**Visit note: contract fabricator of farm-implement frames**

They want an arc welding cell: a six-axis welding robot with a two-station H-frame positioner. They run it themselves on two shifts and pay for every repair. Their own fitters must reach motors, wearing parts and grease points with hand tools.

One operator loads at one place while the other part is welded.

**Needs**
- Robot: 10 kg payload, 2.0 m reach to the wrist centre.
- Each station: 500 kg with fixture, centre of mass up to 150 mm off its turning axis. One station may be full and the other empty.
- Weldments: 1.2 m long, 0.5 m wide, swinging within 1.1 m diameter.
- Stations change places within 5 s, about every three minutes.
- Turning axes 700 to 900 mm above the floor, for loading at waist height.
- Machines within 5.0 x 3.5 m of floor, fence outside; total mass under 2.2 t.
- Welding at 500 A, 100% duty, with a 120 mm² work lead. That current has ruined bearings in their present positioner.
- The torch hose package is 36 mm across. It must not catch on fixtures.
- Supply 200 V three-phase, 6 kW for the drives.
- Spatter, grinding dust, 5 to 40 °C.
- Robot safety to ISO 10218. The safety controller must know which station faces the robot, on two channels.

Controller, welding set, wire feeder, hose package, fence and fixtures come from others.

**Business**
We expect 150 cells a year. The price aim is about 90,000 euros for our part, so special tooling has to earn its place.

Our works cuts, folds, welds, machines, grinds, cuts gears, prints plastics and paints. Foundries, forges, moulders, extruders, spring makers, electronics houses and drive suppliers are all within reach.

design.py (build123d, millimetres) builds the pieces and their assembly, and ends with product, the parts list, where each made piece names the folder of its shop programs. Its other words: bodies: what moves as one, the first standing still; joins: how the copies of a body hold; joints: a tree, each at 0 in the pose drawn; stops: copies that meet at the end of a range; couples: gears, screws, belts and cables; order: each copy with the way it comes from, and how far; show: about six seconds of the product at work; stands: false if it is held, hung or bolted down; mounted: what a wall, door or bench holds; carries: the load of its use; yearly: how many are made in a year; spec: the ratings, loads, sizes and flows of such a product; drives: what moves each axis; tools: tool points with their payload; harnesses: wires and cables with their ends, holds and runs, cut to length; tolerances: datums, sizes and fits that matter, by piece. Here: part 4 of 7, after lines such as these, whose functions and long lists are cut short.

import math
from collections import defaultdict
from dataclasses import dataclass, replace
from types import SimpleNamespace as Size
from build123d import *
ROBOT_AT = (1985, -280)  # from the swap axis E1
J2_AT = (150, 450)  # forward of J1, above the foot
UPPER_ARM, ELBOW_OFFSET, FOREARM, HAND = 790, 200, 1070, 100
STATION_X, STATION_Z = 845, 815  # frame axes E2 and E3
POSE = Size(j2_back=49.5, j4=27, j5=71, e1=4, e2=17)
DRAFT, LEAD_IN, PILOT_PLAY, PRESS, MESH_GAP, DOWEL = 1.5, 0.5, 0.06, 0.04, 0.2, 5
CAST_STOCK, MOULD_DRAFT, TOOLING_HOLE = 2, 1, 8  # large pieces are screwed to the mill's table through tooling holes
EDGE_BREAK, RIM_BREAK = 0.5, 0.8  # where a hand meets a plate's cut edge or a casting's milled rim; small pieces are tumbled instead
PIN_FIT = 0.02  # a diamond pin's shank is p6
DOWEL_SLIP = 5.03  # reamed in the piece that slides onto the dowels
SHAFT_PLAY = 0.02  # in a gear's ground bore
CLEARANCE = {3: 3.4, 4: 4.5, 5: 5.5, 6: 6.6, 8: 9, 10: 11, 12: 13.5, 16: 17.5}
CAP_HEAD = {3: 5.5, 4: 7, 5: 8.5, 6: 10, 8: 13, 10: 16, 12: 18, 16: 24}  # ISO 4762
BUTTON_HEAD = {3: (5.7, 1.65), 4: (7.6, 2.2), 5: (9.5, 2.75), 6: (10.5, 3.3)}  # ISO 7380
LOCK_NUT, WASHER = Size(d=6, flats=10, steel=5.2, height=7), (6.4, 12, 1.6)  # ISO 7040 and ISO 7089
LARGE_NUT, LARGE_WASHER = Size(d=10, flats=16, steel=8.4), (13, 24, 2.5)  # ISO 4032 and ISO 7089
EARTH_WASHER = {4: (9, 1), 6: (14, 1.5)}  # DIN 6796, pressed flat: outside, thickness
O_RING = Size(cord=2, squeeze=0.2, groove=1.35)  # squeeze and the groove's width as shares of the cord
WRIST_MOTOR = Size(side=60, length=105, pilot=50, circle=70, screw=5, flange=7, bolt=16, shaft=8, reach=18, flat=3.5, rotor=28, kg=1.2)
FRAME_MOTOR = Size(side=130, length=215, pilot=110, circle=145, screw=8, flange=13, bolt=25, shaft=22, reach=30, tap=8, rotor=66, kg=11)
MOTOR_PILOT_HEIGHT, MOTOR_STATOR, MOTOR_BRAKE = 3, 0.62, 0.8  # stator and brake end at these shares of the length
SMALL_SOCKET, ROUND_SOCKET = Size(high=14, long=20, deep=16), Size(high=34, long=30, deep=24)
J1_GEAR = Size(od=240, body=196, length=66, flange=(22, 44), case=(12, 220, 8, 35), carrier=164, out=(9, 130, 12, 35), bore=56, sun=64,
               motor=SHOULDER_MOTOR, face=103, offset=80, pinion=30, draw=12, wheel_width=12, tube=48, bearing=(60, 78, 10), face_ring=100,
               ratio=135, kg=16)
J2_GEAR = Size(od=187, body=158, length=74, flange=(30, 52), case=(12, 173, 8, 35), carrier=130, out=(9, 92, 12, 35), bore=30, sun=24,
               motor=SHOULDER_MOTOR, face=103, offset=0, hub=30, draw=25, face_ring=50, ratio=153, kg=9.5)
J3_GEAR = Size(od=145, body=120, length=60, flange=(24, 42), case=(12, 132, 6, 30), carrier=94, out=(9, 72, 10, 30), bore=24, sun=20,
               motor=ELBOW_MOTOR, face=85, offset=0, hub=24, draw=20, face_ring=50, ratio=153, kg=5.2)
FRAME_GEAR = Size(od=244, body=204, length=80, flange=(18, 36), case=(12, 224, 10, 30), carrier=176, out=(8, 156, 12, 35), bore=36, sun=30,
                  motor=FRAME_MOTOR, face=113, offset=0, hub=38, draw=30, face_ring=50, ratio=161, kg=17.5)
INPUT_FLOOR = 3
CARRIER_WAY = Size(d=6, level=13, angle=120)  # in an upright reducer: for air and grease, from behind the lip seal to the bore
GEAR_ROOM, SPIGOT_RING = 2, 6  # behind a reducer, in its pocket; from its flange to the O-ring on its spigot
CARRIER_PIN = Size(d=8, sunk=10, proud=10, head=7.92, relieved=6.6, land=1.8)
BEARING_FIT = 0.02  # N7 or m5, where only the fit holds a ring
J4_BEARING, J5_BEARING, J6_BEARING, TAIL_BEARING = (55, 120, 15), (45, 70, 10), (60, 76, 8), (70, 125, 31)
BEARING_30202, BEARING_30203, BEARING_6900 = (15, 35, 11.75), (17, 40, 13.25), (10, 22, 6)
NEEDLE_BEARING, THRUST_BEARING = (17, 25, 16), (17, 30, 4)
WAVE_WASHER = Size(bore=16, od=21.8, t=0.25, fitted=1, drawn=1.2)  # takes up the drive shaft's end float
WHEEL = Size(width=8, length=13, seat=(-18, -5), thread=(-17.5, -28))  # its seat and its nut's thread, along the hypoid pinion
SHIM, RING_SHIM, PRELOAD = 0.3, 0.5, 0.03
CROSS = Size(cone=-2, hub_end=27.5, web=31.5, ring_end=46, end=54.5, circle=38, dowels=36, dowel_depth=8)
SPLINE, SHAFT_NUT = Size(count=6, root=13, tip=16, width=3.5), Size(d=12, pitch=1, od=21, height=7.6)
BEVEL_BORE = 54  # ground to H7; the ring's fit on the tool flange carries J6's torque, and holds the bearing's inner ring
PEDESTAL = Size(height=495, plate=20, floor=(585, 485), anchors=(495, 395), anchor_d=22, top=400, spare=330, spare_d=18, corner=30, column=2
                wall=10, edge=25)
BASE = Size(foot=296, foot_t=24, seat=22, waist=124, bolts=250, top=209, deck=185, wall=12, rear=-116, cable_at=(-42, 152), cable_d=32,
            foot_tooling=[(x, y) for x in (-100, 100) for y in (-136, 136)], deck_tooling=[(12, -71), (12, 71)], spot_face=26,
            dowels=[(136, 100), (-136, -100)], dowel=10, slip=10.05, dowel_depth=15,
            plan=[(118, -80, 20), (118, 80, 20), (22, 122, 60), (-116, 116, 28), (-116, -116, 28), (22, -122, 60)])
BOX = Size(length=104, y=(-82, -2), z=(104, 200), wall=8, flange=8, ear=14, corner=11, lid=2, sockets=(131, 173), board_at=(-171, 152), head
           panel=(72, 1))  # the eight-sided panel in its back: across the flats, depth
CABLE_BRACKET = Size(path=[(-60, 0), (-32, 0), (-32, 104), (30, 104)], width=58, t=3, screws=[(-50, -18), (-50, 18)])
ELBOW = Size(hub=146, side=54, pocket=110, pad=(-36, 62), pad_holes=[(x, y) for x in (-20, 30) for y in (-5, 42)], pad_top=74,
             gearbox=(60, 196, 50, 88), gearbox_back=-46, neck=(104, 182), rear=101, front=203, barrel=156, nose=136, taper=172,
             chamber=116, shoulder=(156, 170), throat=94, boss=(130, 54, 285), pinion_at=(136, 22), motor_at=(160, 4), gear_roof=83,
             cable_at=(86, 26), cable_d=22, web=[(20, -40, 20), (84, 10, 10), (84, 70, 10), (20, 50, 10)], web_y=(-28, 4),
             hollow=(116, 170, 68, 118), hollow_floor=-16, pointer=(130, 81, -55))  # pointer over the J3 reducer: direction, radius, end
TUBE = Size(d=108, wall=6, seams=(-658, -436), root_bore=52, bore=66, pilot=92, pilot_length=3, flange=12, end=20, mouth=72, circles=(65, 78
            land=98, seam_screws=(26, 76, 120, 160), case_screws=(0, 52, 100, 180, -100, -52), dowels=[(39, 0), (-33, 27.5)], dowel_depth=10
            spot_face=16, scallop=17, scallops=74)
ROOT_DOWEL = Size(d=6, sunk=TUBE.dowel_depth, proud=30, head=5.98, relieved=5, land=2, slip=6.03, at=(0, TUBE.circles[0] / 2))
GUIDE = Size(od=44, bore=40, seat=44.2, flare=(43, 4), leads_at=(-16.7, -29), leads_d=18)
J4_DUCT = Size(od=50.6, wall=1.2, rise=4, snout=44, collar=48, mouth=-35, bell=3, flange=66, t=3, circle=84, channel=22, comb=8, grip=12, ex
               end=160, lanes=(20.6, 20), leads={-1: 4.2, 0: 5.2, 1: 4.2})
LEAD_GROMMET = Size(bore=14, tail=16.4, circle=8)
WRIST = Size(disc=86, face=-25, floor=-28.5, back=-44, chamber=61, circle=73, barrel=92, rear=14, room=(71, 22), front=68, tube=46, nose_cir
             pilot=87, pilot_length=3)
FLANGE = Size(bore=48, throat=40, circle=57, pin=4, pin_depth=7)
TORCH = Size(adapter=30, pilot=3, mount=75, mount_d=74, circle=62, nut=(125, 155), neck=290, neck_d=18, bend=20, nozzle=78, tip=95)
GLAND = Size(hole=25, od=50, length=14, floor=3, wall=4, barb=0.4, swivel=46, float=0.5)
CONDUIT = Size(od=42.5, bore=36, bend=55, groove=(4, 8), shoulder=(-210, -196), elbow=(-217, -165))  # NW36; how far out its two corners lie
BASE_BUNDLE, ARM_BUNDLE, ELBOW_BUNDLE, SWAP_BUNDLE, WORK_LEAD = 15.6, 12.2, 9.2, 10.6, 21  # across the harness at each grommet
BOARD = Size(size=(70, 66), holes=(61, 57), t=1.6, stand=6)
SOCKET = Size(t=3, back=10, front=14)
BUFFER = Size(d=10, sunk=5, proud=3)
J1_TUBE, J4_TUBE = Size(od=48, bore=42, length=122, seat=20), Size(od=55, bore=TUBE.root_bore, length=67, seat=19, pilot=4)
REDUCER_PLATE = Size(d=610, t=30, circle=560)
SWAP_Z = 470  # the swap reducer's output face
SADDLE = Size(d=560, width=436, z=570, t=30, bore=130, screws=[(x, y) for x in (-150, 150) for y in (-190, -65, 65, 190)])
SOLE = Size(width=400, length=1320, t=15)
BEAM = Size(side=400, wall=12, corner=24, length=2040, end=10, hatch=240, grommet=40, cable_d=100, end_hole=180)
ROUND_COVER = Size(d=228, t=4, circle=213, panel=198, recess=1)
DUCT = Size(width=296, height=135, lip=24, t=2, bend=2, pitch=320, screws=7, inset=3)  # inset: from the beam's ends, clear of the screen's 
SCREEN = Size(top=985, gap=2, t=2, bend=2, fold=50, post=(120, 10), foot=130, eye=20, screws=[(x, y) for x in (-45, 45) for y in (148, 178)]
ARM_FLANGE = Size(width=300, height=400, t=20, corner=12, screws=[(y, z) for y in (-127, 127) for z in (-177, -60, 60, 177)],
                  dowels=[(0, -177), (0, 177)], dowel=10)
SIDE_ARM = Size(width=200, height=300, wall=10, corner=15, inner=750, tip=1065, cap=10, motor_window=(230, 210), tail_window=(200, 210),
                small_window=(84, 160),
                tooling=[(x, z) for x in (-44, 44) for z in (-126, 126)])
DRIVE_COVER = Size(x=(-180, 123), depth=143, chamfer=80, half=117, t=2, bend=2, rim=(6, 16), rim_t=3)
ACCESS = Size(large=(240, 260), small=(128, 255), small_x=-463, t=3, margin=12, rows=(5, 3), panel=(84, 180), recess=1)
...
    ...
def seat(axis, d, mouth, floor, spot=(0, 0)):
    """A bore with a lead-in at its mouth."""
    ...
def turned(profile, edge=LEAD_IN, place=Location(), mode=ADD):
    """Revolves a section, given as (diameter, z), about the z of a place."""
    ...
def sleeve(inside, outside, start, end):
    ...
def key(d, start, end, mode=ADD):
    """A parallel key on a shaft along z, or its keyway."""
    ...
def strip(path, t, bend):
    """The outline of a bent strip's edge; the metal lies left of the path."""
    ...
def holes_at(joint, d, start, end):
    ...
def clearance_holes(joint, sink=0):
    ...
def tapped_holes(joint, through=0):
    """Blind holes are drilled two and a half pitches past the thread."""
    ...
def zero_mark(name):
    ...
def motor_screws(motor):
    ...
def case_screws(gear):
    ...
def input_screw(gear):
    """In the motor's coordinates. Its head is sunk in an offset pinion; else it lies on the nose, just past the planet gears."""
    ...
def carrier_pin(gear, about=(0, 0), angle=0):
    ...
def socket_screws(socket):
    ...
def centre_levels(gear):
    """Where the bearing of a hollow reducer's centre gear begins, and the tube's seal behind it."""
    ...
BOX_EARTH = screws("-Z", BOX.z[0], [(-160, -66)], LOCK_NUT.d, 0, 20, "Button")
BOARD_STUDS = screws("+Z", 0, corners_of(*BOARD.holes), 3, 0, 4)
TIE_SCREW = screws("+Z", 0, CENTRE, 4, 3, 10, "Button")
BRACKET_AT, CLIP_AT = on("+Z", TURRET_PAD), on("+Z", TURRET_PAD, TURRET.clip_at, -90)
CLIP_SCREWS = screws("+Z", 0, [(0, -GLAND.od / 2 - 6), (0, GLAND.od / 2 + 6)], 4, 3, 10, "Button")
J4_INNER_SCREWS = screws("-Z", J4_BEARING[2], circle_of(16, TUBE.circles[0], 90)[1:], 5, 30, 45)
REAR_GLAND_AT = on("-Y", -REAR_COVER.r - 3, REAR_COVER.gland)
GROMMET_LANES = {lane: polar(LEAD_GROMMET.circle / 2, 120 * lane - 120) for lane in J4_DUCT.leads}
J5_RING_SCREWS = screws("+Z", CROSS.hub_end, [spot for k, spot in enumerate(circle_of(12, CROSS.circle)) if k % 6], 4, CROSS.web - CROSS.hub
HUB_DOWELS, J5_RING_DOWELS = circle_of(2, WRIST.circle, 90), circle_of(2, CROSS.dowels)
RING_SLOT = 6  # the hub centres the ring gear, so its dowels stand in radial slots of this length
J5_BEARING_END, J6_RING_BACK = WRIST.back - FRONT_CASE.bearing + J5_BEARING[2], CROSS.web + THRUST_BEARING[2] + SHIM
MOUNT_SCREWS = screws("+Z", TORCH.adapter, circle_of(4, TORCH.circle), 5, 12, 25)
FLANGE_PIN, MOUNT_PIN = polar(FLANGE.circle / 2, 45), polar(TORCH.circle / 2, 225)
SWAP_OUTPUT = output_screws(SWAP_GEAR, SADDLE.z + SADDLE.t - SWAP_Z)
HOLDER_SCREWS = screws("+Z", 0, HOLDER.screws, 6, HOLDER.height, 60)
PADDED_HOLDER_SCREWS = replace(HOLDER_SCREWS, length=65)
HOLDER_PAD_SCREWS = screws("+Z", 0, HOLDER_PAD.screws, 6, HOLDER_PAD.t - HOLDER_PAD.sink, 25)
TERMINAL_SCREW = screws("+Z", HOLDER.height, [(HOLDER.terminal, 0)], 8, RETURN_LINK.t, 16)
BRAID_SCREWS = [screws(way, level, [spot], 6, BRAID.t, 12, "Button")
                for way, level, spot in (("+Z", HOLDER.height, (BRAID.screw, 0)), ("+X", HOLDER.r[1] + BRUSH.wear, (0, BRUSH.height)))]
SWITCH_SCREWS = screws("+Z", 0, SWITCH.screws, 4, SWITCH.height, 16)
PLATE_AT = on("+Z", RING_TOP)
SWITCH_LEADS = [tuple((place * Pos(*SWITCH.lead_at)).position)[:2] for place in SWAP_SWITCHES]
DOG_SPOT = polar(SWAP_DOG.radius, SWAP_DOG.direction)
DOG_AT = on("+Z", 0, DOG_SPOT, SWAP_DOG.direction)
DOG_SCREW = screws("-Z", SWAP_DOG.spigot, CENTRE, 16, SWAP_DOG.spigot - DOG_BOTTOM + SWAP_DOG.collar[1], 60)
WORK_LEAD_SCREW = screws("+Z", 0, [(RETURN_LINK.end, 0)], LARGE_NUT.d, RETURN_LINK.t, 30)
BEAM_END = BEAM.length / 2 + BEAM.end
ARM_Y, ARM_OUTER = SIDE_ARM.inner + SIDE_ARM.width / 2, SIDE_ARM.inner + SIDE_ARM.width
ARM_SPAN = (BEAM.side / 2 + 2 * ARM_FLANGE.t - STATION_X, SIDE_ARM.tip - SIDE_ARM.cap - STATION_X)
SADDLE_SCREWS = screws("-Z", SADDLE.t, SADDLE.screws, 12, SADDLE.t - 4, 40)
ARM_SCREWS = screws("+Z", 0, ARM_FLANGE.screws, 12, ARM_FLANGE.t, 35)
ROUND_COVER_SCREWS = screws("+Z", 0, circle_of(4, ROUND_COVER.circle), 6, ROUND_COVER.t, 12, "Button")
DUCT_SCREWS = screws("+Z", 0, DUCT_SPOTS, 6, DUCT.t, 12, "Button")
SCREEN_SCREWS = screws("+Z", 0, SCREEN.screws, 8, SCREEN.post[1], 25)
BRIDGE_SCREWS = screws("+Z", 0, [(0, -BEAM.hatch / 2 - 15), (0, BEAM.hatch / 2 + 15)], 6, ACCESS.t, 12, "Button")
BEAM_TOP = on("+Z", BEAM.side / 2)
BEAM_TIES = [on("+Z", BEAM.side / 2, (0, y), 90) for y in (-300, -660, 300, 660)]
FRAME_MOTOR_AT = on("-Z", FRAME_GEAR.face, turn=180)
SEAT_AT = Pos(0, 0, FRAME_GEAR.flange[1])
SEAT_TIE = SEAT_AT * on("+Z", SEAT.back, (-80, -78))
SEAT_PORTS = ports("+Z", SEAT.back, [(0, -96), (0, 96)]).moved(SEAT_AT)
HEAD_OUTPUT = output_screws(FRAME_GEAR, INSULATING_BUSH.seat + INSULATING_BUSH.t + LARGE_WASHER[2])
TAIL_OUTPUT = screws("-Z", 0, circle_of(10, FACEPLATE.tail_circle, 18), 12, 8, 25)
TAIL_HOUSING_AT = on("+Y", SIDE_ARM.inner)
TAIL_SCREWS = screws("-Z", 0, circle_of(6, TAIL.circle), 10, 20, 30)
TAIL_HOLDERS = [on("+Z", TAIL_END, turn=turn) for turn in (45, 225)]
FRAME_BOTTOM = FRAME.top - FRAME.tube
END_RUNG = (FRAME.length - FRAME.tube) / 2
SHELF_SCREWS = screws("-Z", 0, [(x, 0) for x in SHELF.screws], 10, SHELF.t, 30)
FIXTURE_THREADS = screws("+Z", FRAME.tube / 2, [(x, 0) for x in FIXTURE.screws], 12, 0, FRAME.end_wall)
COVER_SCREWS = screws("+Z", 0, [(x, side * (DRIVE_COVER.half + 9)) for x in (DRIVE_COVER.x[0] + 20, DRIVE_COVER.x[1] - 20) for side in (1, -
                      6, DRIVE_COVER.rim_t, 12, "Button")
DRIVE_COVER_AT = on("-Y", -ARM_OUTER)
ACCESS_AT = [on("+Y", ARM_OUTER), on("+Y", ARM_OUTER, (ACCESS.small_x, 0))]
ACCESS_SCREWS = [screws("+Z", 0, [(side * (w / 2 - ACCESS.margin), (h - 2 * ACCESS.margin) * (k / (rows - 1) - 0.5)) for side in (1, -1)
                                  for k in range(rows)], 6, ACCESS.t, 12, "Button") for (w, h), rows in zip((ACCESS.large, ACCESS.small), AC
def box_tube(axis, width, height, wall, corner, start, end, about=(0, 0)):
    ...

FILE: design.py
# ================================================================ positioner: weld return
# The current has one way: frame, tail shaft, ring, brushes, braids, H, cable tube, ring, brushes, braids, link, work lead.
# Laminate bars the others: under each head faceplate and its screws, round each tail bearing, and under the E1 brush holders.
# The bolted faces on the current's way are masked for painting; the bronze brushes run in graphite grease.
RETURN_RING_PROFILE = sleeve(RETURN_RING.bore, RETURN_RING.od, 0, RETURN_RING.length)
BRUSH_BACK = RETURN_RING.od / 2 + BRUSH.length
BRUSH_AT, BRUSH_FLOOR, BRUSH_END = on("-X", BRUSH_BACK, (0, BRUSH.height)), BRUSH_BACK + BRUSH.spring[2], HOLDER.r[1] + BRUSH.wear
BRUSH_PROFILE = [(0, BRUSH_BACK - BRUSH_END), (BRUSH.tail, BRUSH_BACK - BRUSH_END), (BRUSH.tail, 0), (BRUSH.d - 0.1, 0),
                 (BRUSH.d - 0.1, BRUSH.length + 2), (0, BRUSH.length + 2)]


def make_return_ring():
    with BuildPart() as ring:
        turned(RETURN_RING_PROFILE)
    return ring.part


def make_return_brush():
    with BuildPart() as brush:
        turned(BRUSH_PROFILE)
        bore("Y", RETURN_RING.od, -BRUSH.d, BRUSH.d, [(0, BRUSH_BACK)])
        tapped_holes(BRAID_SCREWS[1].seen_from(BRUSH_AT))
    return brush.part


def make_brush_spring():
    outside, wire, fitted, _ = BRUSH.spring
    with BuildPart() as spring:
        turned(sleeve(outside - 2 * wire, outside, 0, fitted), 0)
    return spring.part


def make_brush_holder():
    with BuildPart() as holder:
        prism("Z", oblong(*HOLDER.r, -HOLDER.width / 2, HOLDER.width / 2, 0), 0, HOLDER.height)
        seat("X", BRUSH.d, HOLDER.r[0], BRUSH_FLOOR, (0, BRUSH.height))
        bore("X", BRUSH.tail + 1, BRUSH_FLOOR, HOLDER.r[1], [(0, BRUSH.height)])
        clearance_holes(HOLDER_SCREWS)
        for joint in (BRAID_SCREWS[0], TERMINAL_SCREW):
            tapped_holes(joint, through=HOLDER.height - BRUSH.height)
    return holder.part


HOLDER_PAD_OUTLINE = oblong(HOLDER.r[0] - 3, HOLDER_PAD.end, -HOLDER.width / 2, HOLDER.width / 2, 3)


def make_holder_insulator():
    with BuildPart() as pad:
        prism("Z", HOLDER_PAD_OUTLINE, 0, HOLDER_PAD.t)
        clearance_holes(HOLDER_PAD_SCREWS, sink=HOLDER_PAD.sink)
        tapped_holes(PADDED_HOLDER_SCREWS.moved(Pos(0, 0, HOLDER_PAD.t)))
    return pad.part


def make_return_link():
    """Joins the two E1 brush holders; the work lead's lug is bolted to its end."""
    k = RETURN_LINK
    terminals = [polar(HOLDER.terminal, angle) for angle in HOLDER.swap_angles]
    with BuildPart() as link:
        prism("Z", [(*spot, k.pad) for spot in terminals], 0, k.t)
        prism("Z", oblong(k.end - k.width / 2, terminals[0][0], -k.width / 2, k.width / 2, 4), 0, k.t)
        bore("Z", CLEARANCE[TERMINAL_SCREW.d], 0, k.t, terminals)
        clearance_holes(WORK_LEAD_SCREW)
    return link.part


def make_head_insulator():
    """A cup over the reducer's carrier; it also centres the faceplate."""
    h = HEAD_INSULATOR
    with BuildPart() as cup:
        rod("Z", h.d - PILOT_PLAY, -h.floor, h.rim)
        seat("Z", FRAME_GEAR.carrier, h.rim, 0)
        holes_at(HEAD_OUTPUT, INSULATING_BUSH.od, 0, h.floor)
    return cup.part


def make_tail_sleeve():
    with BuildPart() as bush:
        turned(TAIL_SLEEVE)
    return bush.part


# ================================================================ positioner: beam
def make_saddle():
    with BuildPart() as saddle:
        rod("Z", SADDLE.d, 0, SADDLE.t)
        prism("Z", centred(SADDLE.width, SADDLE.d + 2, 0), 0, SADDLE.t, KEEP)
        chamfer(saddle.faces().filter_by(Axis.Z).edges(), EDGE_BREAK)
        seat("Z", SADDLE.bore, 0, SADDLE.t)
        clearance_holes(SWAP_OUTPUT.moved(on("-Z", SWAP_Z - SADDLE.z)))
        clearance_holes(SADDLE_SCREWS, sink=4)
        seat("Z", SWAP_DOG.pivot, 0, SWAP_DOG.spigot, DOG_SPOT)
        tapped_holes(DOG_SCREW.moved(DOG_AT), through=SADDLE.t - SWAP_DOG.spigot)
    return saddle.part


SOLE_OUTLINE, BEAM_OUTLINE = centred(SOLE.width, SOLE.length, 10), centred(BEAM.side, BEAM.side, BEAM.corner)


def make_beam_sole():
    with BuildPart() as sole:
        dressed_plate(SOLE_OUTLINE, SADDLE.t, SADDLE.t + SOLE.t)
        bore("Z", BEAM.hatch, SADDLE.t, SADDLE.t + SOLE.t)
        tapped_holes(SADDLE_SCREWS, through=SOLE.t)
    return sole.part


def make_beam():
    b = BEAM
    with BuildPart() as beam:
        box_tube("Y", b.side, b.side, b.wall, b.corner, -b.length / 2, b.length / 2)
        # ways for the swap reducer's output screws and the cables
        bore("Z", b.hatch, -b.side, b.side)
        bore("Z", b.cable_d, 0, b.side, [(0, -ARM_Y), (0, ARM_Y)])
        bore("X", b.cable_d, -b.side, b.side, [(-ARM_Y, 0), (ARM_Y, 0)])
        for joint in (DUCT_SCREWS.moved(BEAM_TOP), BRIDGE_SCREWS.moved(BEAM_TOP), *map(TIE_SCREW.moved, BEAM_TIES)):
            tapped_holes(joint, through=b.wall)
    return beam.part


def make_beam_end_plate():
    with BuildPart() as plate:
        dressed_plate(BEAM_OUTLINE, -BEAM.end, 0, both=False)
        bore("Z", BEAM.end_hole, -BEAM.end, 0)
        tapped_holes(ROUND_COVER_SCREWS, through=BEAM.end)
        tapped_holes(SCREEN_SCREWS, through=BEAM.end)
    return plate.part


def make_round_cover():
    with BuildPart() as cover:
        dressed_plate([(0, 0, ROUND_COVER.d / 2)], 0, ROUND_COVER.t, both=False)
        seat("Z", ROUND_COVER.panel, ROUND_COVER.t, ROUND_COVER.t - ROUND_COVER.recess)
        clearance_holes(ROUND_COVER_SCREWS)
    return cover.part


ARM_FLANGE_OUTLINE = centred(ARM_FLANGE.width, ARM_FLANGE.height, ARM_FLANGE.corner)


def flange_plate(start, end, both=True):
    f = ARM_FLANGE
    dressed_plate(ARM_FLANGE_OUTLINE, start, end, both)
    bore("Z", BEAM.cable_d, start, end)
    bore("Z", f.dowel, start, end, f.dowels)


def make_beam_pad():
    with BuildPart() as pad:
        flange_plate(-ARM_FLANGE.t, 0, both=False)
        tapped_holes(ARM_SCREWS, through=ARM_FLANGE.t)
    return pad.part


def make_cable_bridge():
    with BuildPart() as bridge:
        prism("Z", centred(60, BEAM.hatch + 54, 8), 0, ACCESS.t)
        bore("Z", BEAM.grommet, 0, ACCESS.t)
        clearance_holes(BRIDGE_SCREWS)
    return bridge.part


DUCT_PATH = [(DUCT.width / 2 + DUCT.lip, DUCT.t), (DUCT.width / 2, DUCT.t), (DUCT.width / 2, DUCT.height)]
DUCT_PATH += [(-x, z) for x, z in reversed(DUCT_PATH)]


def make_duct():
    with BuildPart() as duct:
        prism("Y", strip(DUCT_PATH, DUCT.t, DUCT.bend), DUCT.inset + DUCT.t - BEAM_END, BEAM_END - DUCT.t - DUCT.inset)
        lips = duct.edges().filter_by(Axis.Y).group_by(Axis.X)
        chamfer([lip.sort_by(Axis.Z)[-1] for lip in (lips[0], lips[-1])], EDGE_BREAK)
        clearance_holes(DUCT_SCREWS)
    return duct.part


def make_duct_end():
    half, r = DUCT.width / 2, DUCT.bend + DUCT.t
    with BuildPart() as end:
        prism("Z", rounded([(half, 0.5, 0), (half, DUCT.height, r), (-half, DUCT.height, r), (-half, 0.5, 0)]), -DUCT.t, 0)
        chamfer(end.edges().group_by(Axis.Z)[-1].sort_by(Axis.Y)[1:], EDGE_BREAK)
    return end.part


SCREEN_PATH = [(SCREEN.fold, SCREEN.top), (0, SCREEN.top), (0, DUCT.height + SCREEN.gap), (SCREEN.fold, DUCT.height + SCREEN.gap)]


def make_arc_screen():
    """Stands between the stations and turns with them; it hides the arc from an operator who stands at the loaded frame."""
    with BuildPart() as screen:
        prism("Y", strip(SCREEN_PATH, SCREEN.t, SCREEN.bend), -BEAM_END, BEAM_END)
        chamfer(screen.edges().filter_by(Axis.Y).group_by(Axis.X)[-1], EDGE_BREAK)
    return screen.part


def make_screen_post():
    (width, t), top = SCREEN.post, BEAM.side / 2 + SCREEN.top
    with BuildPart() as post:
        dressed_plate(oblong(-width / 2, width / 2, SCREEN.foot, top, 10), 0, t)
        bore("Z", SCREEN.eye, 0, t, [(-width / 4, top - 30)])  # for a lifting hook
        clearance_holes(SCREEN_SCREWS)
    return post.part


# ================================================================ positioner: arms
def side_arm_tube(y):
    box_tube("X", SIDE_ARM.width, SIDE_ARM.height, SIDE_ARM.wall, SIDE_ARM.corner, *ARM_SPAN, (y, 0))
    bore("Y", TOOLING_HOLE, y - SIDE_ARM.width, y + SIDE_ARM.width, SIDE_ARM.tooling)


MOTOR_WINDOW = centred(*SIDE_ARM.motor_window, 20, (-25, 0))
TAIL_WINDOWS = [centred(*SIDE_ARM.tail_window, 20), centred(*SIDE_ARM.small_window, 20, (ACCESS.small_x, 0))]


def make_head_arm():
    with BuildPart() as arm:
        side_arm_tube(-ARM_Y)
        bore("Y", SEAT_HOLE, -ARM_Y, -SIDE_ARM.inner)
        prism("Y", MOTOR_WINDOW, -ARM_OUTER, -ARM_Y, CUT)
        tapped_holes(COVER_SCREWS.moved(DRIVE_COVER_AT), through=SIDE_ARM.wall)
    return arm.part


def make_tail_arm():
    with BuildPart() as arm:
        side_arm_tube(ARM_Y)
        seat("Y", TAIL.hole, SIDE_ARM.inner, ARM_Y)
        tapped_holes(TAIL_SCREWS.moved(TAIL_HOUSING_AT), through=SIDE_ARM.wall)
        for window, joint, place in zip(TAIL_WINDOWS, ACCESS_SCREWS, ACCESS_AT):
            prism("Y", window, ARM_Y, ARM_OUTER, CUT)
            tapped_holes(joint.moved(place), through=SIDE_ARM.wall)
    return arm.part


def make_arm_flange():
    with BuildPart() as flange:
        flange_plate(0, ARM_FLANGE.t)
        clearance_holes(ARM_SCREWS)
    return flange.part


def make_arm_cap():
    with BuildPart() as cap:
        prism("Z", centred(SIDE_ARM.width, SIDE_ARM.height, SIDE_ARM.corner), 0, SIDE_ARM.cap)
    return cap.part


def make_reducer_seat():
    with BuildPart() as cup:
        turned(REDUCER_SEAT, 1)
        tapped_holes(case_screws(FRAME_GEAR).seen_from(SEAT_AT))
        tapped_holes(motor_screws(FRAME_MOTOR).moved(FRAME_MOTOR_AT).seen_from(SEAT_AT), through=SEAT.face - SEAT.floor)
        tapped_holes(TIE_SCREW.moved(SEAT_TIE).seen_from(SEAT_AT))
        tapped_holes(SEAT_PORTS.seen_from(SEAT_AT), through=17)
    return cup.part


def make_tail_housing():
    with BuildPart() as housing:
        turned(TAIL_HOUSING, 1)
        clearance_holes(TAIL_SCREWS)
        for place in TAIL_HOLDERS:
            tapped_holes(HOLDER_SCREWS.moved(place))
        zero_mark("Tail housing")
    return housing.part


def make_tail_shaft():
    with BuildPart() as shaft:
        turned(TAIL_SHAFT, 1)
        tapped_holes(TAIL_OUTPUT, through=FACEPLATE.t)
    return shaft.part


COVER_PATH = [(DRIVE_COVER.x[1], DRIVE_COVER.rim_t), (DRIVE_COVER.x[1], DRIVE_COVER.depth - DRIVE_COVER.chamfer),
              (DRIVE_COVER.x[1] - DRIVE_COVER.chamfer, DRIVE_COVER.depth), (DRIVE_COVER.x[0], DRIVE_COVER.depth),
              (DRIVE_COVER.x[0], DRIVE_COVER.rim_t)]


def make_drive_cover():
    c = DRIVE_COVER
    with BuildPart() as wrap:
        prism("Y", strip(COVER_PATH, c.t, c.bend), c.t - c.half, c.half - c.t)
    return wrap.part


def make_drive_cover_cheek():
    c = DRIVE_COVER
    with BuildPart() as cheek:
        prism("Y", rounded([(x, z, (c.bend + c.t) * (z > c.rim_t)) for x, z in COVER_PATH]), 0, c.t)
    return cheek.part


def cover_rim_outline():
    c = DRIVE_COVER
    return oblong(c.x[0] - c.rim[0], c.x[1] + c.rim[0], -c.half - c.rim[1], c.half + c.rim[1], 4)


def make_drive_cover_rim():
    c = DRIVE_COVER
    with BuildPart() as rim:
        dressed_plate(cover_rim_outline(), 0, c.rim_t, both=False)
        prism("Z", oblong(c.x[0] + 8, c.x[1] - 8, 8 - c.half, c.half - 8, 8), 0, c.rim_t, CUT)
        clearance_holes(COVER_SCREWS)
    return rim.part


def access_plate(size, joint):
    with BuildPart() as plate:
        prism("Z", centred(*size, 8), 0, ACCESS.t)
        clearance_holes(joint)
    return plate.part


def make_large_access_plate():
    return access_plate(ACCESS.large, ACCESS_SCREWS[0])


ACCESS_PANEL = centred(*ACCESS.panel, 10)


def make_small_access_plate():
    blank = access_plate(ACCESS.small, ACCESS_SCREWS[1])
    with BuildPart() as plate:
        add(blank)
        prism("Z", ACCESS_PANEL, ACCESS.t - ACCESS.recess, ACCESS.t, CUT)
    return plate.part


# ================================================================ positioner: frames
def head_faceplate_outline():
    f = FACEPLATE
    half, top, foot, wide = f.head[0] / 2, f.head[1], FRAME_BOTTOM - SHELF.t - 12, SHELF.width / 2
    side = [(wide, foot, 6), (wide, FRAME_BOTTOM + 10, 10), (half, FRAME_BOTTOM + 55, 30), (half, top, f.corner)]
    return rounded(side + [(-x, y, r) for x, y, r in reversed(side)])


def make_head_faceplate():
    f = FACEPLATE
    with BuildPart() as plate:
        dressed_plate(head_faceplate_outline(), -f.t, 0)
        with BuildSketch():
            with Locations((0, f.slot[2]), (0, -f.slot[2])):
                SlotOverall(*f.slot[:2])
        extrude(amount=-f.t, mode=CUT)
        bore("Z", TOOLING_HOLE, -f.t, 0, f.tooling)
        seat("Z", HEAD_INSULATOR.d, 0, -HEAD_INSULATOR.floor)
        holes_at(HEAD_OUTPUT, INSULATING_BUSH.od, 0, f.t)
        holes_at(HEAD_OUTPUT, INSULATING_BUSH.counterbore, INSULATING_BUSH.seat, f.t)
    return plate.part


def tail_faceplate_outline():
    f = FACEPLATE
    half, top, foot = f.tail[0] / 2, f.tail[1], FRAME_BOTTOM - SHELF.t - 12
    return rounded([(half, foot, 6), (half, top, f.corner), (-half, top, f.corner), (-half, foot, 6)])


def make_tail_faceplate():
    f = FACEPLATE
    with BuildPart() as plate:
        dressed_plate(tail_faceplate_outline(), -f.t, 0)
        seat("Z", f.bore, 0, -f.t)
        bore("Z", TOOLING_HOLE, -f.t, 0, f.tooling)
        clearance_holes(TAIL_OUTPUT, sink=f.t)
        zero_mark("Tail faceplate")
    return plate.part


def shelf_outline():
    half, back = SHELF.width / 2, FACEPLATE.y - END_RUNG
    return rounded([(half, back - SHELF.depth, SHELF.corner), (half, back, 0), (-half, back, 0), (-half, back - SHELF.depth, SHELF.corner)])


def make_frame_shelf():
    with BuildPart() as shelf:
        dressed_plate(shelf_outline(), -SHELF.t, 0)
        clearance_holes(SHELF_SCREWS)
        bore("Z", SHELF.dowel, -SHELF.t, 0)
    return shelf.part


def frame_tube(length, wall=FRAME.wall, corner=FRAME.corner):
    box_tube("X", FRAME.tube, FRAME.tube, wall, corner, -length / 2, length / 2)


def make_frame_rail():
    with BuildPart() as rail:
        frame_tube(FRAME.length - 2 * ACCESS.t)
    return rail.part


def make_rail_cap():
    with BuildPart() as cap:
        prism("Z", centred(FRAME.tube, FRAME.tube, FRAME.corner), -ACCESS.t, 0)
        bore("Z", 3.5, -ACCESS.t, 0)  # vent
    return cap.part


def make_frame_rung():
    with BuildPart() as rung:
        frame_tube(FRAME.width - 2 * FRAME.tube)
    return rung.part


RUNG_SOLE = FRAME.skim - FRAME.tube / 2


def make_end_rung():
    """Its wall is thick enough for the shelf's and the fixture's screws; its sole is milled after welding"""
    with BuildPart() as rung:
        frame_tube(FRAME.width - 2 * FRAME.tube, FRAME.end_wall, FRAME.end_corner)
        prism("Z", centred(SHELF.width + 5, FRAME.tube, 0), -FRAME.tube, RUNG_SOLE, CUT)
        tapped_holes(SHELF_SCREWS.moved(Pos(0, 0, RUNG_SOLE)), through=FRAME.end_wall)
        tapped_holes(FIXTURE_THREADS, through=FRAME.end_wall)
        bore("Z", SHELF.dowel, -FRAME.tube, 0)
        bore("Z", FIXTURE.dowel, 0, FRAME.tube)
    return rung.part


# ================================================================ bought units
def revolved(profile, edge=0):
    with BuildPart() as part:
        turned(profile, edge)
    return part.part


def screw(head, d, length):
    across, high = (CAP_HEAD[d], d) if head == "Cap" else BUTTON_HEAD[d]
    dome = [(across, 0.15 * high), (0.9 * across, 0.4 * high), (0.45 * across, high)]
    crown = [(across, 0.9 * high), (across - 0.2 * high, high)] if head == "Cap" else dome
    with BuildPart() as part:
        turned([(0, -length), (d - 0.8, -length), (d, 0.4 - length), (d, 0), (across, 0), *crown, (0, high)], 0)
        with BuildSketch(Plane.XY.offset(high)):
            RegularPolygon(d * (0.4 if head == "Cap" else 0.32), 6, major_radius=False)
        extrude(amount=-0.55 * high, mode=CUT)
    return part.part


def earth_screw(joint):
    """Its captive spring washer keeps the lug pressed on the bare metal."""
    plain, (outside, t) = screw("Button", joint.d, joint.length), EARTH_WASHER[joint.d]
    with BuildPart() as part:
        add(plain)
        rod("Z", outside, -t, 0)
    return part.part


def set_screw(d, length):
    with BuildPart() as part:
        turned([(0, -length), (0.76 * d, -length), (d, 0.12 * d - length), (d, 0), (0, 0)], 0)
        with BuildSketch():
            RegularPolygon(d / 4, 6, major_radius=False)
        extrude(amount=-0.4 * d, mode=CUT)
    return part.part


def lock_nut():
    n = LOCK_NUT
    with BuildPart() as nut:
        with BuildSketch():
            RegularPolygon(n.flats / 2, 6, major_radius=False)
        extrude(amount=n.steel)
        turned([(0, n.steel), (n.flats - 0.6, n.steel), (n.flats - 2, n.height), (0, n.height)], 0)
        bore("Z", n.d, 0, n.height)
    return nut.part

def large_nut():
    with BuildPart() as nut:
        with BuildSketch():
            RegularPolygon(LARGE_NUT.flats / 2, 6, major_radius=False)
            Circle(LARGE_NUT.d / 2, mode=CUT)
        extrude(amount=LARGE_NUT.steel)
    return nut.part


def shaft_nut():
    n = SHAFT_NUT
    with BuildPart() as nut:
        turned(sleeve(n.d, n.od, 0, n.height), 0.3)
        with PolarLocations(n.od / 2, 4):
            Box(3, 3, 2 * n.height, mode=CUT)
    return nut.part


def wave_washer():
    w = WAVE_WASHER
    crest = w.drawn - w.t
    with BuildPart() as spring:
        prism("Y", strip([(-w.od, crest), (-8, crest), (-3, 0), (3, 0), (8, crest), (w.od, crest)], w.t, 5), -w.od, w.od)
        turned(sleeve(w.bore, w.od, -1, 2), 0, mode=KEEP)
    return spring.part


def insulating_bush():
    b = INSULATING_BUSH
    return revolved([(b.od - 0.1, 0.5), (b.od - 0.1, b.seat), (b.collar, b.seat), (b.collar, b.seat + b.t), (b.bore, b.seat + b.t), (b.bore, 0.5)])


def insulating_cap():
    """Stretched over a screw's head; its skirt fills the counterbore round the washer, so that no spatter can bridge the gap."""
    b, top, skirt = INSULATING_BUSH, HEAD_OUTPUT.grip + HEAD_OUTPUT.d, INSULATING_BUSH.collar + 0.4
    head, outside = CAP_HEAD[HEAD_OUTPUT.d] - b.squeeze, b.counterbore + b.squeeze
    return revolved([(skirt, b.seat), (b.counterbore - 1, b.seat), (outside, b.seat + 2), (outside, FACEPLATE.t),
                     (head + 2 * b.cap, FACEPLATE.t + 2), (head + 2 * b.cap, top + b.cap), (0, top + b.cap), (0, top), (head, top),
                     (head, HEAD_OUTPUT.grip), (skirt, HEAD_OUTPUT.grip)], 0.5)


def stop_buffer():
    return revolved(sleeve(0, BUFFER.d + 0.3, -BUFFER.sunk, BUFFER.proud), 1)


def post_buffer():
    return revolved(sleeve(SWAP_POST.pin[0] - 0.5, SWAP_POST.sleeve, SWAP_POST.body[1], SWAP_POST.pin[1]), 0.5)


def washer(inside, outside, t):
    return revolved(sleeve(inside, outside, 0, t))


def o_ring(inside, cord):
    with BuildPart() as ring:
        Torus((inside + cord) / 2, cord / 2)
    return ring.part


def brush_braid():
    b = BRAID
    with BuildPart() as braid:
        prism("Y", strip([(b.screw - b.end, HOLDER.height), (BRUSH_END, HOLDER.height), (BRUSH_END, BRUSH.height - b.end)], b.t, b.bend),
              -b.width / 2, b.width / 2)
        for joint in BRAID_SCREWS:
            clearance_holes(joint)
    return braid.part


def dowel(d, length):
    return revolved(sleeve(0, d, 0, length), 0.4)


def diamond_pin(p):
    """Its head bears across the radius only."""
    with BuildPart() as pin:
        add(dowel(p.d + PIN_FIT, p.sunk))
        add(dowel(p.head, p.sunk + p.proud))
        for side in (-1, 1):
            flank = [(p.land / 2, -p.d / 2), (p.relieved / 2, 0), (p.land / 2, p.d / 2), (p.d, p.d / 2), (p.d, -p.d / 2)]
            prism("Z", rounded([(side * x, side * y, 0) for x, y in reversed(flank)]), p.sunk, p.sunk + p.proud, CUT)
    return pin.part


def bearing_ring(sizes, outer, joint=None):
    inside, outside, width = sizes
    wall = (outside - inside) * (0.3 if outside < 30 else 0.48)
    with BuildPart() as ring:
        turned(sleeve(inside + wall + 0.2, outside, 0, width) if outer else sleeve(inside, inside + wall, 0, width), 0.3)
        if joint:
            clearance_holes(joint)
        if joint is J4_INNER_SCREWS:  # the pin that clocks the ring gear to the forearm passes clear
            bore("Z", CLEARANCE[ROOT_DOWEL.d], 0, width, [ROOT_DOWEL.at])
    return ring.part


def tapered_ring(sizes, outer):
    """The cup, or the cone with its rollers; z runs from the cone's back face."""
    inside, outside, width = sizes
    wide, narrow = outside - 4, outside - 9
    if outer:
        return revolved([(outside, 1.5), (outside, width), (narrow, width), (wide, 1.5)], 0.3)
    return revolved([(inside, 0), (inside + 9, 0), (wide - 0.2, 1.5), (narrow + 0.2, width - 1), (inside, width - 1)], 0.3)


def needle_bearing():
    inside, outside, width = NEEDLE_BEARING
    return revolved(sleeve(inside + 2 * SHAFT_PLAY, outside, 0, width), 0.3)


def thrust_ring(turning):
    """The shaft's washer, or the housing's washer with the needle cage."""
    inside, outside, height = THRUST_BEARING
    return revolved(sleeve(inside + SHAFT_PLAY, outside, height - 1, height) if turning else sleeve(inside + 0.1, outside, 0, height - 1))


def lip_seal(sizes):
    """Open toward +z, where the grease is. Drawn as fitted; free, its rubber case is 0.3 larger and its lip 1 smaller"""
    inside, outside, width = sizes
    middle = (inside + outside) / 2
    return revolved([(outside, 0), (outside, width), (outside - 1.5, width), (middle + 0.5, 1.5), (inside + 1.5, width - 0.5), (inside, width - 1),
                     (inside + 1, 0)])


def socket_size(motor):
    return ROUND_SOCKET if motor.side >= FRAME_MOTOR.side else SMALL_SOCKET


def motor_sockets(motor):
    """The mouths of the power and the encoder socket; both plugs come out toward -y."""
    s = socket_size(motor)
    return [(motor.side / 2 + s.high / 2 - 1, 0, z) for z in (s.long / 2 - motor.length * MOTOR_STATOR, s.long / 2 - motor.length + 0.5)]


def motor_section(motor, start, end):
    prism("Z", rounded([(*p, 3) for p in circle_of(8, (motor.side - 1) / math.cos(math.pi / 8), 22.5)]), start, end)


def socket_block(motor, which, root):
    (x, _, z), s = motor_sockets(motor)[which], socket_size(motor)
    prism("Z", oblong(root, x + s.high / 2, 0, s.deep, 1), z - s.long / 2, z + s.long / 2)


def motor_stator(motor):
    back = -motor.length * MOTOR_STATOR
    with BuildPart() as stator:
        prism("Z", centred(motor.side, motor.side, motor.side / 9), -motor.flange, 0)
        motor_section(motor, back, -motor.flange)
        turned(sleeve(0, motor.pilot - 0.02, -1, MOTOR_PILOT_HEIGHT))
        socket_block(motor, 0, motor.side / 2 - 4)
        bore("Z", motor.rotor + 1, back + 4, -motor.flange)
        bore("Z", motor.shaft + 0.1, back, MOTOR_PILOT_HEIGHT)
        clearance_holes(motor_screws(motor))
    return stator.part


def motor_rotor(motor):
    small = motor.side == WRIST_MOTOR.side  # the small motors' shafts have a flat, the others a key
    with BuildPart() as rotor:
        turned(sleeve(0, motor.shaft - SHAFT_PLAY * small, 8 - motor.length, motor.reach))
        rod("Z", motor.rotor, 5 - motor.length * MOTOR_STATOR, -motor.flange - 1)
        rod("Z", motor.rotor, -motor.length * MOTOR_STATOR - 7, -motor.length * MOTOR_STATOR - 4)  # brake disc
        rod("Z", motor.side / 2, 8 - motor.length, 9 - motor.length)  # code disc
        if small:
            prism("Z", oblong(motor.flat, motor.shaft, -motor.shaft, motor.shaft, 0), 6, motor.reach, CUT)
        else:
            key(motor.shaft, 6, motor.reach - 2)
            bore("Z", motor.tap, motor.reach - 2.5 * motor.tap, motor.reach)
    return rotor.part


def motor_brake(motor):
    front, back = -motor.length * MOTOR_STATOR, -motor.length * MOTOR_BRAKE
    with BuildPart() as brake:
        motor_section(motor, back, front)
        bore("Z", motor.rotor + 2, front - 7.2, front - 3.8)
        bore("Z", motor.shaft + 2, back, front)
    return brake.part


def motor_encoder(motor):
    front = -motor.length * MOTOR_BRAKE
    with BuildPart() as encoder:
        turned(sleeve(0, motor.side * 0.8, -motor.length, front), 2)
        socket_block(motor, 1, motor.side * 0.28)
        bore("Z", motor.side / 2 + 3, 4 - motor.length, front)
    return encoder.part


GROOVE = Size(depth=O_RING.cord * (1 - O_RING.squeeze), width=O_RING.cord * O_RING.groove)


def reducer_layout(gear):
    """Levels inside a cycloidal reducer: output plate, two discs, holding plate, planet gears."""
    return Size(plate=0.34 * gear.length, discs=0.64 * gear.length, hold=0.82 * gear.length, planets=0.85 * gear.length, pins=gear.body - 12,
                circle=(gear.bore + gear.carrier) / 2, crank=(gear.carrier - gear.bore) / 5, post=(gear.carrier - gear.bore) / 3.5)


def reducer_case(gear):
    r = reducer_layout(gear)
    with BuildPart() as case:
        turned(sleeve(r.pins, gear.body - PILOT_PLAY, 7, gear.length))
        turned(sleeve(r.pins - 4, r.pins + 1, r.plate - 0.01 * gear.length + 0.05, r.discs + 0.45), 0)  # pin ring, between the main bearings
        turned(sleeve(gear.body - 4, gear.od, *gear.flange))
        turned(sleeve(gear.carrier + 0.1, gear.body - 4, 7, 10), 0)  # lip seal
        level = gear.flange[1] + SPIGOT_RING
        turned(sleeve(gear.body - 2 * GROOVE.depth, gear.body, level - GROOVE.width / 2, level + GROOVE.width / 2), 0, mode=CUT)
        clearance_holes(case_screws(gear))
    return case.part


def reducer_carrier(gear, joint):
    r = reducer_layout(gear)
    with BuildPart() as carrier:
        turned(sleeve(gear.bore, gear.carrier - PILOT_PLAY, 0, r.plate))
        turned(sleeve(gear.bore, gear.carrier - PILOT_PLAY, r.discs, r.hold))
        rod("Z", r.post, r.plate, r.discs, circle_of(3, r.circle, 60))
        bore("Z", r.crank, r.discs, r.hold, circle_of(3, r.circle))
        middle = gear.face_ring + O_RING.cord
        turned(sleeve(middle - GROOVE.width, middle + GROOVE.width, 0, GROOVE.depth), 0, mode=CUT)
        holes_at(joint, joint.d, -joint.depth, 0)
        if gear.offset:
            turned(sleeve(0, CARRIER_WAY.d, 0, gear.carrier / 2), 0, facing("Z", CARRIER_WAY.level, (0, 0), CARRIER_WAY.angle), CUT)
        if gear in (J1_GEAR, J2_GEAR, J3_GEAR):
            bore("Z", CARRIER_PIN.d + SHAFT_PLAY, 0, CARRIER_PIN.proud + 1, [carrier_pin(gear)])
    return carrier.part


def reducer_bearing(gear):
    return revolved(sleeve(gear.carrier - PILOT_PLAY, reducer_layout(gear).pins - 0.1, 0, 0.15 * gear.length))


def reducer_disc(gear):
    r = reducer_layout(gear)
    with BuildPart() as disc:
        turned(sleeve(gear.bore + 4, r.pins - 4 - 2 * MESH_GAP, 0.1, (r.discs - r.plate) / 2 - 0.3), 0)
        bore("Z", r.post + 4, 0, gear.length, circle_of(3, r.circle, 60))
        bore("Z", r.crank, 0, gear.length, circle_of(3, r.circle))
    return disc.part


def reducer_crank(gear):
    r = reducer_layout(gear)
    planet = r.circle - gear.sun - 2 * MESH_GAP
    return revolved([(0, r.plate), (r.crank, r.plate), (r.crank, r.planets), (planet, r.planets), (planet, gear.length - 1), (0, gear.length - 1)])


def reducer_input(gear):
    """The gear on the motor's shaft, in the motor's coordinates."""
    motor, joint, start = gear.motor, input_screw(gear), MOTOR_PILOT_HEIGHT + 2
    floor, end = motor.reach + INPUT_FLOOR, motor.reach + joint.grip + joint.d * bool(gear.offset)
    outside = [(gear.pinion, start), (gear.pinion, end)] if gear.offset else [(gear.hub, start), (gear.hub, floor), (gear.sun, floor), (gear.sun, end)]
    with BuildPart() as pinion:
        turned([*outside, (0, end), (0, motor.reach), (motor.shaft, motor.reach), (motor.shaft, start)])
        key(motor.shaft, 0, motor.reach - 1, CUT)
        clearance_holes(joint, sink=joint.d)
    return pinion.part


def reducer_centre_gear(gear):
    wheel, start = 2 * (gear.offset - MESH_GAP) - gear.pinion, gear.length + 3
    foot = reducer_layout(gear).hold + 0.1
    journal, (shoulder, end) = gear.bearing[0], centre_levels(gear)
    return revolved([(gear.sun, foot), (gear.sun, start), (wheel, start), (wheel, shoulder - 1), (journal + 5, shoulder - 1), (journal + 5, shoulder),
                     (journal, shoulder), (journal, end - 0.5), (gear.tube + 3, end - 0.5), (gear.tube + 3, foot)])


def pinion_collar(hypoid):
    """Where the back faces of its two cones lie."""
    return SHIM - PRELOAD + hypoid.bearing[2], hypoid.span - hypoid.bearing[2]


def hypoid_pinion(hypoid):
    h, (rear, front) = hypoid, pinion_collar(hypoid)
    journal, shank, stub, (step, end) = h.bearing[0], h.bearing[0] - 1, h.wheel.bore - SHAFT_PLAY, WHEEL.thread
    with BuildPart() as pinion:
        turned([(0, end), (LOCK_NUT.d, end), (LOCK_NUT.d, step), (stub, step), (stub, WHEEL.seat[1]), (journal, WHEEL.seat[1]), (journal, rear),
                (journal + 6, rear), (journal + 6, front), (journal, front), (journal, h.span - 1), (shank, h.span), (shank, h.tip - h.teeth - 1),
                (h.head, h.tip - h.teeth), (h.head - 1, h.tip), (0, h.tip)], 0.3)
        key(h.wheel.bore, WHEEL.seat[0] + 1, WHEEL.seat[1] - 1)
    return pinion.part


def j4_ring_gear():
    with BuildPart() as ring:
        turned([(J4_TUBE.od, -RING_SHIM), (78, -RING_SHIM), (78, -2), (90, -2), (90, -16), (104, -16), (104, -26), (78, -26), (75, -20), (75, -15),
                (J4_TUBE.od, -15)])
        clearance_holes(J4_INNER_SCREWS)
        bore("Z", ROOT_DOWEL.slip, -15, 0, [ROOT_DOWEL.at])
    return ring.part


def j5_ring_gear():
    """Its nose clamps the J5 bearing's inner ring."""
    nose, back, pilot = J5_BEARING_END + SHIM - PRELOAD, CROSS.hub_end + RING_SHIM, J5_BEARING[0] + SHAFT_PLAY
    with BuildPart() as ring:
        turned([(pilot, nose), (56, nose), (56, 32.5), (84, 32.5), (84, 38), (66, 38), (64, 35), (46, 35), (46, CROSS.web), (18, CROSS.web), (18, back),
                (pilot, back)], 0.3)
        clearance_holes(J5_RING_SCREWS)
        with BuildSketch(Plane.XY.offset(back)):
            with Locations(*J5_RING_DOWELS):
                SlotOverall(RING_SLOT, DOWEL_SLIP)
        extrude(amount=CROSS.web - back, mode=CUT)
    return ring.part


def spline(start, end, play=0.0, mode=ADD):
    with BuildSketch(Plane.XY.offset(start)) as section:
        with PolarLocations(0, SPLINE.count // 2):
            Rectangle(2 * SPLINE.tip, SPLINE.width + play)
        Circle((SPLINE.tip + play) / 2, mode=KEEP)
        Circle((SPLINE.root + play) / 2)
    extrude(section.sketch, amount=end - start, dir=(0, 0, 1), mode=mode)


def j6_ring_gear():
    with BuildPart() as ring:
        turned([(30, J6_RING_BACK), (30, 36.2), (58, 36.2), (58, 41.5), (42, 41.5), (40, 40), (32, 40), (32, CROSS.ring_end), (0, CROSS.ring_end),
                (0, J6_RING_BACK)], 0.3)
        spline(J6_RING_BACK, CROSS.ring_end, -BEARING_FIT, CUT)
    return ring.part


def bevel_pinion():
    journal, shoulder, neck, end = BEARING_30203[0], CROSS.cone - SHIM, J6_RING_BACK - 0.2, CROSS.ring_end - 0.5
    with BuildPart() as pinion:
        turned([(0, -11), (40, -11), (40, -14.4), (47, -14.4), (56, -8.8), (56, -3), (journal + 6, -3), (journal + 6, shoulder), (journal, shoulder),
                (journal, neck), (SHAFT_NUT.d, neck), (SHAFT_NUT.d, CROSS.end), (0, CROSS.end)], 0.3)
        spline(neck, end)
    return pinion.part


def bevel_ring():
    return revolved([(BEVEL_BORE, 23.8), (59, 23.8), (70, 28.3), (70, 40), (64, 40), (64, WRIST.front), (BEVEL_BORE, WRIST.front)])


def torch_mount():
    t = TORCH
    top, pilot = t.adapter + t.mount, FLANGE.throat - PILOT_PLAY
    with BuildPart() as mount:
        turned([(t.mount_d, t.adapter), (t.mount_d, top - 22), (t.mount_d - 8, top - 20), (t.mount_d - 8, top - 12), (t.mount_d - 2, top - 10),
                (t.mount_d - 2, top - 4),
                (44, top), (30, t.nut[0]), (t.neck_d, t.nut[0]), (t.neck_d, t.adapter - t.pilot), (pilot, t.adapter - t.pilot), (pilot, t.adapter)])
        clearance_holes(MOUNT_SCREWS, sink=t.mount)
        bore("Z", FLANGE.pin + SHAFT_PLAY, t.adapter, t.adapter + FLANGE.pin_depth, [MOUNT_PIN])
    return mount.part


NOZZLE_AT = Pos(0, 0, TORCH.neck) * Rot(TORCH.bend, 0, 0)


def torch_neck():
    with BuildPart() as neck:
        with BuildLine():
            FilletPolyline((0, 0, TORCH.nut[0] - 30), (0, 0, TORCH.neck), (NOZZLE_AT * Pos(0, 0, 40)).position, radius=40)
        with BuildSketch(Plane.XY.offset(TORCH.nut[0] - 30)):
            Circle(TORCH.neck_d / 2)
            Circle(3, mode=CUT)
        sweep()
    return neck.part


def torch_nut():
    return revolved(sleeve(TORCH.neck_d, 36, *TORCH.nut), 4)


def torch_insulator():
    return revolved(sleeve(TORCH.neck_d, 36, 8, 22), 2)


def torch_nozzle():
    return revolved([(30, 22), (30, 52), (19, TORCH.nozzle), (16, TORCH.nozzle), (24, 50), (TORCH.neck_d, 40), (TORCH.neck_d, 22)])


def torch_tip():
    return revolved([(0, 30), (6, 30), (6, 40), (9, 40), (8, TORCH.nozzle - 4), (4, TORCH.nozzle), (1.2, TORCH.nozzle), (1.2, TORCH.tip),
                     (0, TORCH.tip)])


def panel_socket(s):
    with BuildPart() as socket:
        prism("Z", centred(s.flange, s.flange, 4), 0, SOCKET.t)
        turned([(0, -SOCKET.back), (s.body, -SOCKET.back), (s.body, SOCKET.t), (s.thread, SOCKET.t), (s.thread, SOCKET.front), (0, SOCKET.front)])
        clearance_holes(socket_screws(s))
    return socket.part


def cable_plug(s):
    ring, shell = s.thread + 5, s.thread - 6
    return revolved([(s.thread, 6), (ring, 6), (ring, 20), (shell, 24), (shell - 3, 62), (shell, 62), (shell, 73), (0, 73), (0, SOCKET.front),
                     (s.thread, SOCKET.front)], 0.5)


def latched_bore(floor, mouth):
    """The section of a conduit's socket, with the barb that drops into its last groove."""
    low, high = (floor + z for z in CONDUIT.groove)
    return [(CONDUIT.od, mouth), (CONDUIT.od, high), (CONDUIT.od - 2 * GLAND.barb, low), (CONDUIT.od, low), (CONDUIT.od, floor)]


def gland(socket):
    g, throat = GLAND, ELBOW.cable_d
    shank = [(throat, -g.wall - 3), (g.hole - 1, -g.wall - 3), (g.hole + 2 * g.barb, -g.wall), (g.hole - 0.2, -g.wall), (g.hole - 0.2, 0)]
    return revolved([*shank, (g.od, 0), (g.od, g.length), *socket, (throat, g.floor)], 0.5)


def conduit_gland():
    return gland(latched_bore(GLAND.floor, GLAND.length))


def swivel_gland():
    g, lip, race = GLAND, CONDUIT.od + 1, GLAND.swivel + 0.4
    return gland([(lip, g.length), (lip, g.length - 1.2), (race, g.length - 1.2), (race, g.floor)])


def swivel_ring():
    start, end = GLAND.floor + GLAND.float, GLAND.length - 1.5
    return revolved([(GLAND.swivel, start), (GLAND.swivel, end), *latched_bore(start, end)])


def conduit(corners):
    with BuildPart() as hose:
        with BuildLine():
            FilletPolyline(*corners, radius=CONDUIT.bend)
        with BuildSketch(Plane(corners[0], z_dir=corners[1] - corners[0])):
            Circle(CONDUIT.od / 2)
            Circle(CONDUIT.bore / 2, mode=CUT)
        sweep()
        for end in (corners[0], corners[-1]):
            turned(sleeve(CONDUIT.od - 2, CONDUIT.od + 1, *CONDUIT.groove), 0, Pos(end) * on("-Y", 0, turn=30), CUT)
    return hose.part


def conduit_clip():
    r = GLAND.od / 2
    with BuildPart() as clip:
        prism("X", rounded([(r, 0, 0), (r, 2 * r, r - 1), (-r, 2 * r, r - 1), (-r, 0, 0)]), -7, 7)
        prism("Z", centred(14, GLAND.od + 24, 3), 0, CLIP_SCREWS.grip)
        turned([(0, 7), *latched_bore(-2, 7), (0, -2)], 0, on("+X", 0, (0, r)), CUT)
        bore("X", ARM_BUNDLE, -7, 7, [(0, r)])
        clearance_holes(CLIP_SCREWS)
    return clip.part


def cable_bush(bundle, hole):
    """Its rib is squeezed by an eighth of the wall."""
    rib = hole + (hole - bundle) / 7
    return revolved([(hole - 2, -6), (rib, -2), (rib, 2), (hole - 2, 6), (bundle, 6), (bundle, -6)], 1)


def lead_grommet():
    """Grips the wrist motors' three leads; its tail keeps them off the edges of the extension's mouth."""
    g, rib, end = LEAD_GROMMET, GUIDE.leads_d + 0.8, TUBE.flange + 1
    with BuildPart() as plug:
        turned([(g.tail, -TUBE.end - 3), (g.tail, 0), (rib, 3), (rib, 8), (g.tail, end), (0, end), (0, 0), (g.bore, 0), (g.bore, -TUBE.end - 3)], 0.4)
        for lane, size in J4_DUCT.leads.items():
            bore("Z", size, 0, end, [GROMMET_LANES[lane]])
    return plug.part


def grommet(bundle, hole, wall):
    lip = [(hole, wall / 2), (hole + 4, wall / 2), (hole + 1, wall / 2 + 4.5)]
    half = [*lip, (bundle, lip[-1][1])]
    return revolved(half + [(d, -z) for d, z in reversed(half)], 1)


def closing_plug(hole, brim=3):
    """Its three ribs are drawn as they lie bent in the hole."""
    d = hole + 2 * PRESS
    ribs = [corner for z in (-2, -4, -6) for corner in ((d - 3, z), (d, z), (d, z - 0.8))]
    return revolved([(0, 1.5), (d + 2 * brim, 1.5), (d + 2 * brim, 0), (d - 3, 0), *ribs, (d - 3, -8), (d - 6, -8), (d - 6, 0), (0, 0)])


def tie_mount():
    with BuildPart() as mount:
        prism("Z", centred(22, 14, 2), 0, 7)
        clearance_holes(TIE_SCREW, sink=5)
    return mount.part


def cable_cradle():
    with BuildPart() as cradle:
        prism("Z", centred(18, ARM_BUNDLE + 5, 2), 0, 7 + ARM_BUNDLE + 2)
        bore("X", ARM_BUNDLE, -9, 9, [(0, 7 + ARM_BUNDLE / 2)])
        clearance_holes(TIE_SCREW, sink=20)
    return cradle.part


def board_pillar():
    with BuildPart() as pillar:
        prism("Z", [(*p, 0) for p in circle_of(6, 6.3)], 0, BOARD.stand)
        rod("Z", 3, -BOARD_STUDS.length, 0)
        bore("Z", 3, 0.8, BOARD.stand)
    return pillar.part


def grease_nipple():
    with BuildPart() as nipple:
        turned([(0, -6), (6, -6), (6, 3), (4.5, 5), (6.5, 7.5), (4, 10), (0, 10)], 0)
        prism("Z", [(*p, 0) for p in circle_of(6, 10)], 0, 3)
    return nipple.part


def station_switch():
    with BuildPart() as switch:
        prism("Z", oblong(*SWITCH.r, -SWITCH.width / 2, SWITCH.width / 2, 1), 0, SWITCH.height)
        clearance_holes(SWITCH_SCREWS)
    return switch.part


CELL = Location()
ROBOT = Pos(*ROBOT_AT, PEDESTAL.height) * Rot(0, 0, 180)
UPPER = ROBOT * Pos(point("Y", 0, J2_AT)) * Rot(0, -90 - POSE.j2_back, 0)
ELBOW_AT = UPPER * Pos(UPPER_ARM, 0, 0) * Rot(0, 90 + POSE.j2_back, 0)
FORE = ELBOW_AT * Pos(FOREARM, 0, ELBOW_OFFSET) * Rot(POSE.j4, 0, 0)
WRIST_AT = FORE * Rot(0, POSE.j5, 0)
TOOL = WRIST_AT * on("+X", HAND)
TURN = Rot(0, 0, POSE.e1)
BEAM_AT = TURN * Pos(0, 0, STATION_Z)
STATIONS = {"E2": BEAM_AT * Pos(STATION_X, 0, 0), "E3": BEAM_AT * Rot(0, 0, 180) * Pos(STATION_X, 0, 0)}
BASE_GROMMET = ROBOT * on("-X", BASE.rear + 6, BASE.cable_at)
BOX_EARTH_AT = ROBOT * BOX_EARTH.places[0] * on("-Z", -BOX.wall)
TURRET_GROMMET = ROBOT * BRACKET_AT * Pos(0, 0, CABLE_BRACKET.path[-1][1] + CABLE_BRACKET.t / 2)
ELBOW_GROMMET = ELBOW_AT * on("-Z", ELBOW.gearbox[3] - 8, ELBOW.cable_at)
FOREARM_GROMMET = FORE * on("+X", TUBE.seams[1], GUIDE.leads_at)
GLAND_INSERT = ELBOW_AT * REAR_GLAND_AT * Pos(0, 0, GLAND.floor - 6)
BRIDGE_GROMMET = BEAM_AT * BEAM_TOP * Pos(0, 0, ACCESS.t / 2)
SWITCH_GROMMETS = [PLATE_AT * on("+Z", REDUCER_PLATE.t - 6, spot) for spot in SWITCH_LEADS]

# ================================================================ copies, joints and order of assembly
PLACES, BODIES = defaultdict(list), defaultdict(list)
# These screws are too short to keep their preload. Their lock is an adhesive, but a nylon patch on M4 button heads; an adhesive would crack the ABS covers.
LOCKED = ("M3x4", "M3x8", "M4x10", "M4x12", "M6x12", "M12x25")
JOINS, JOINTS, COUPLES, DRIVES, ORDER = [], [], [], [], []


def at(frame, *local):
    return [round(v, 3) for v in (frame * Pos(*local)).position]
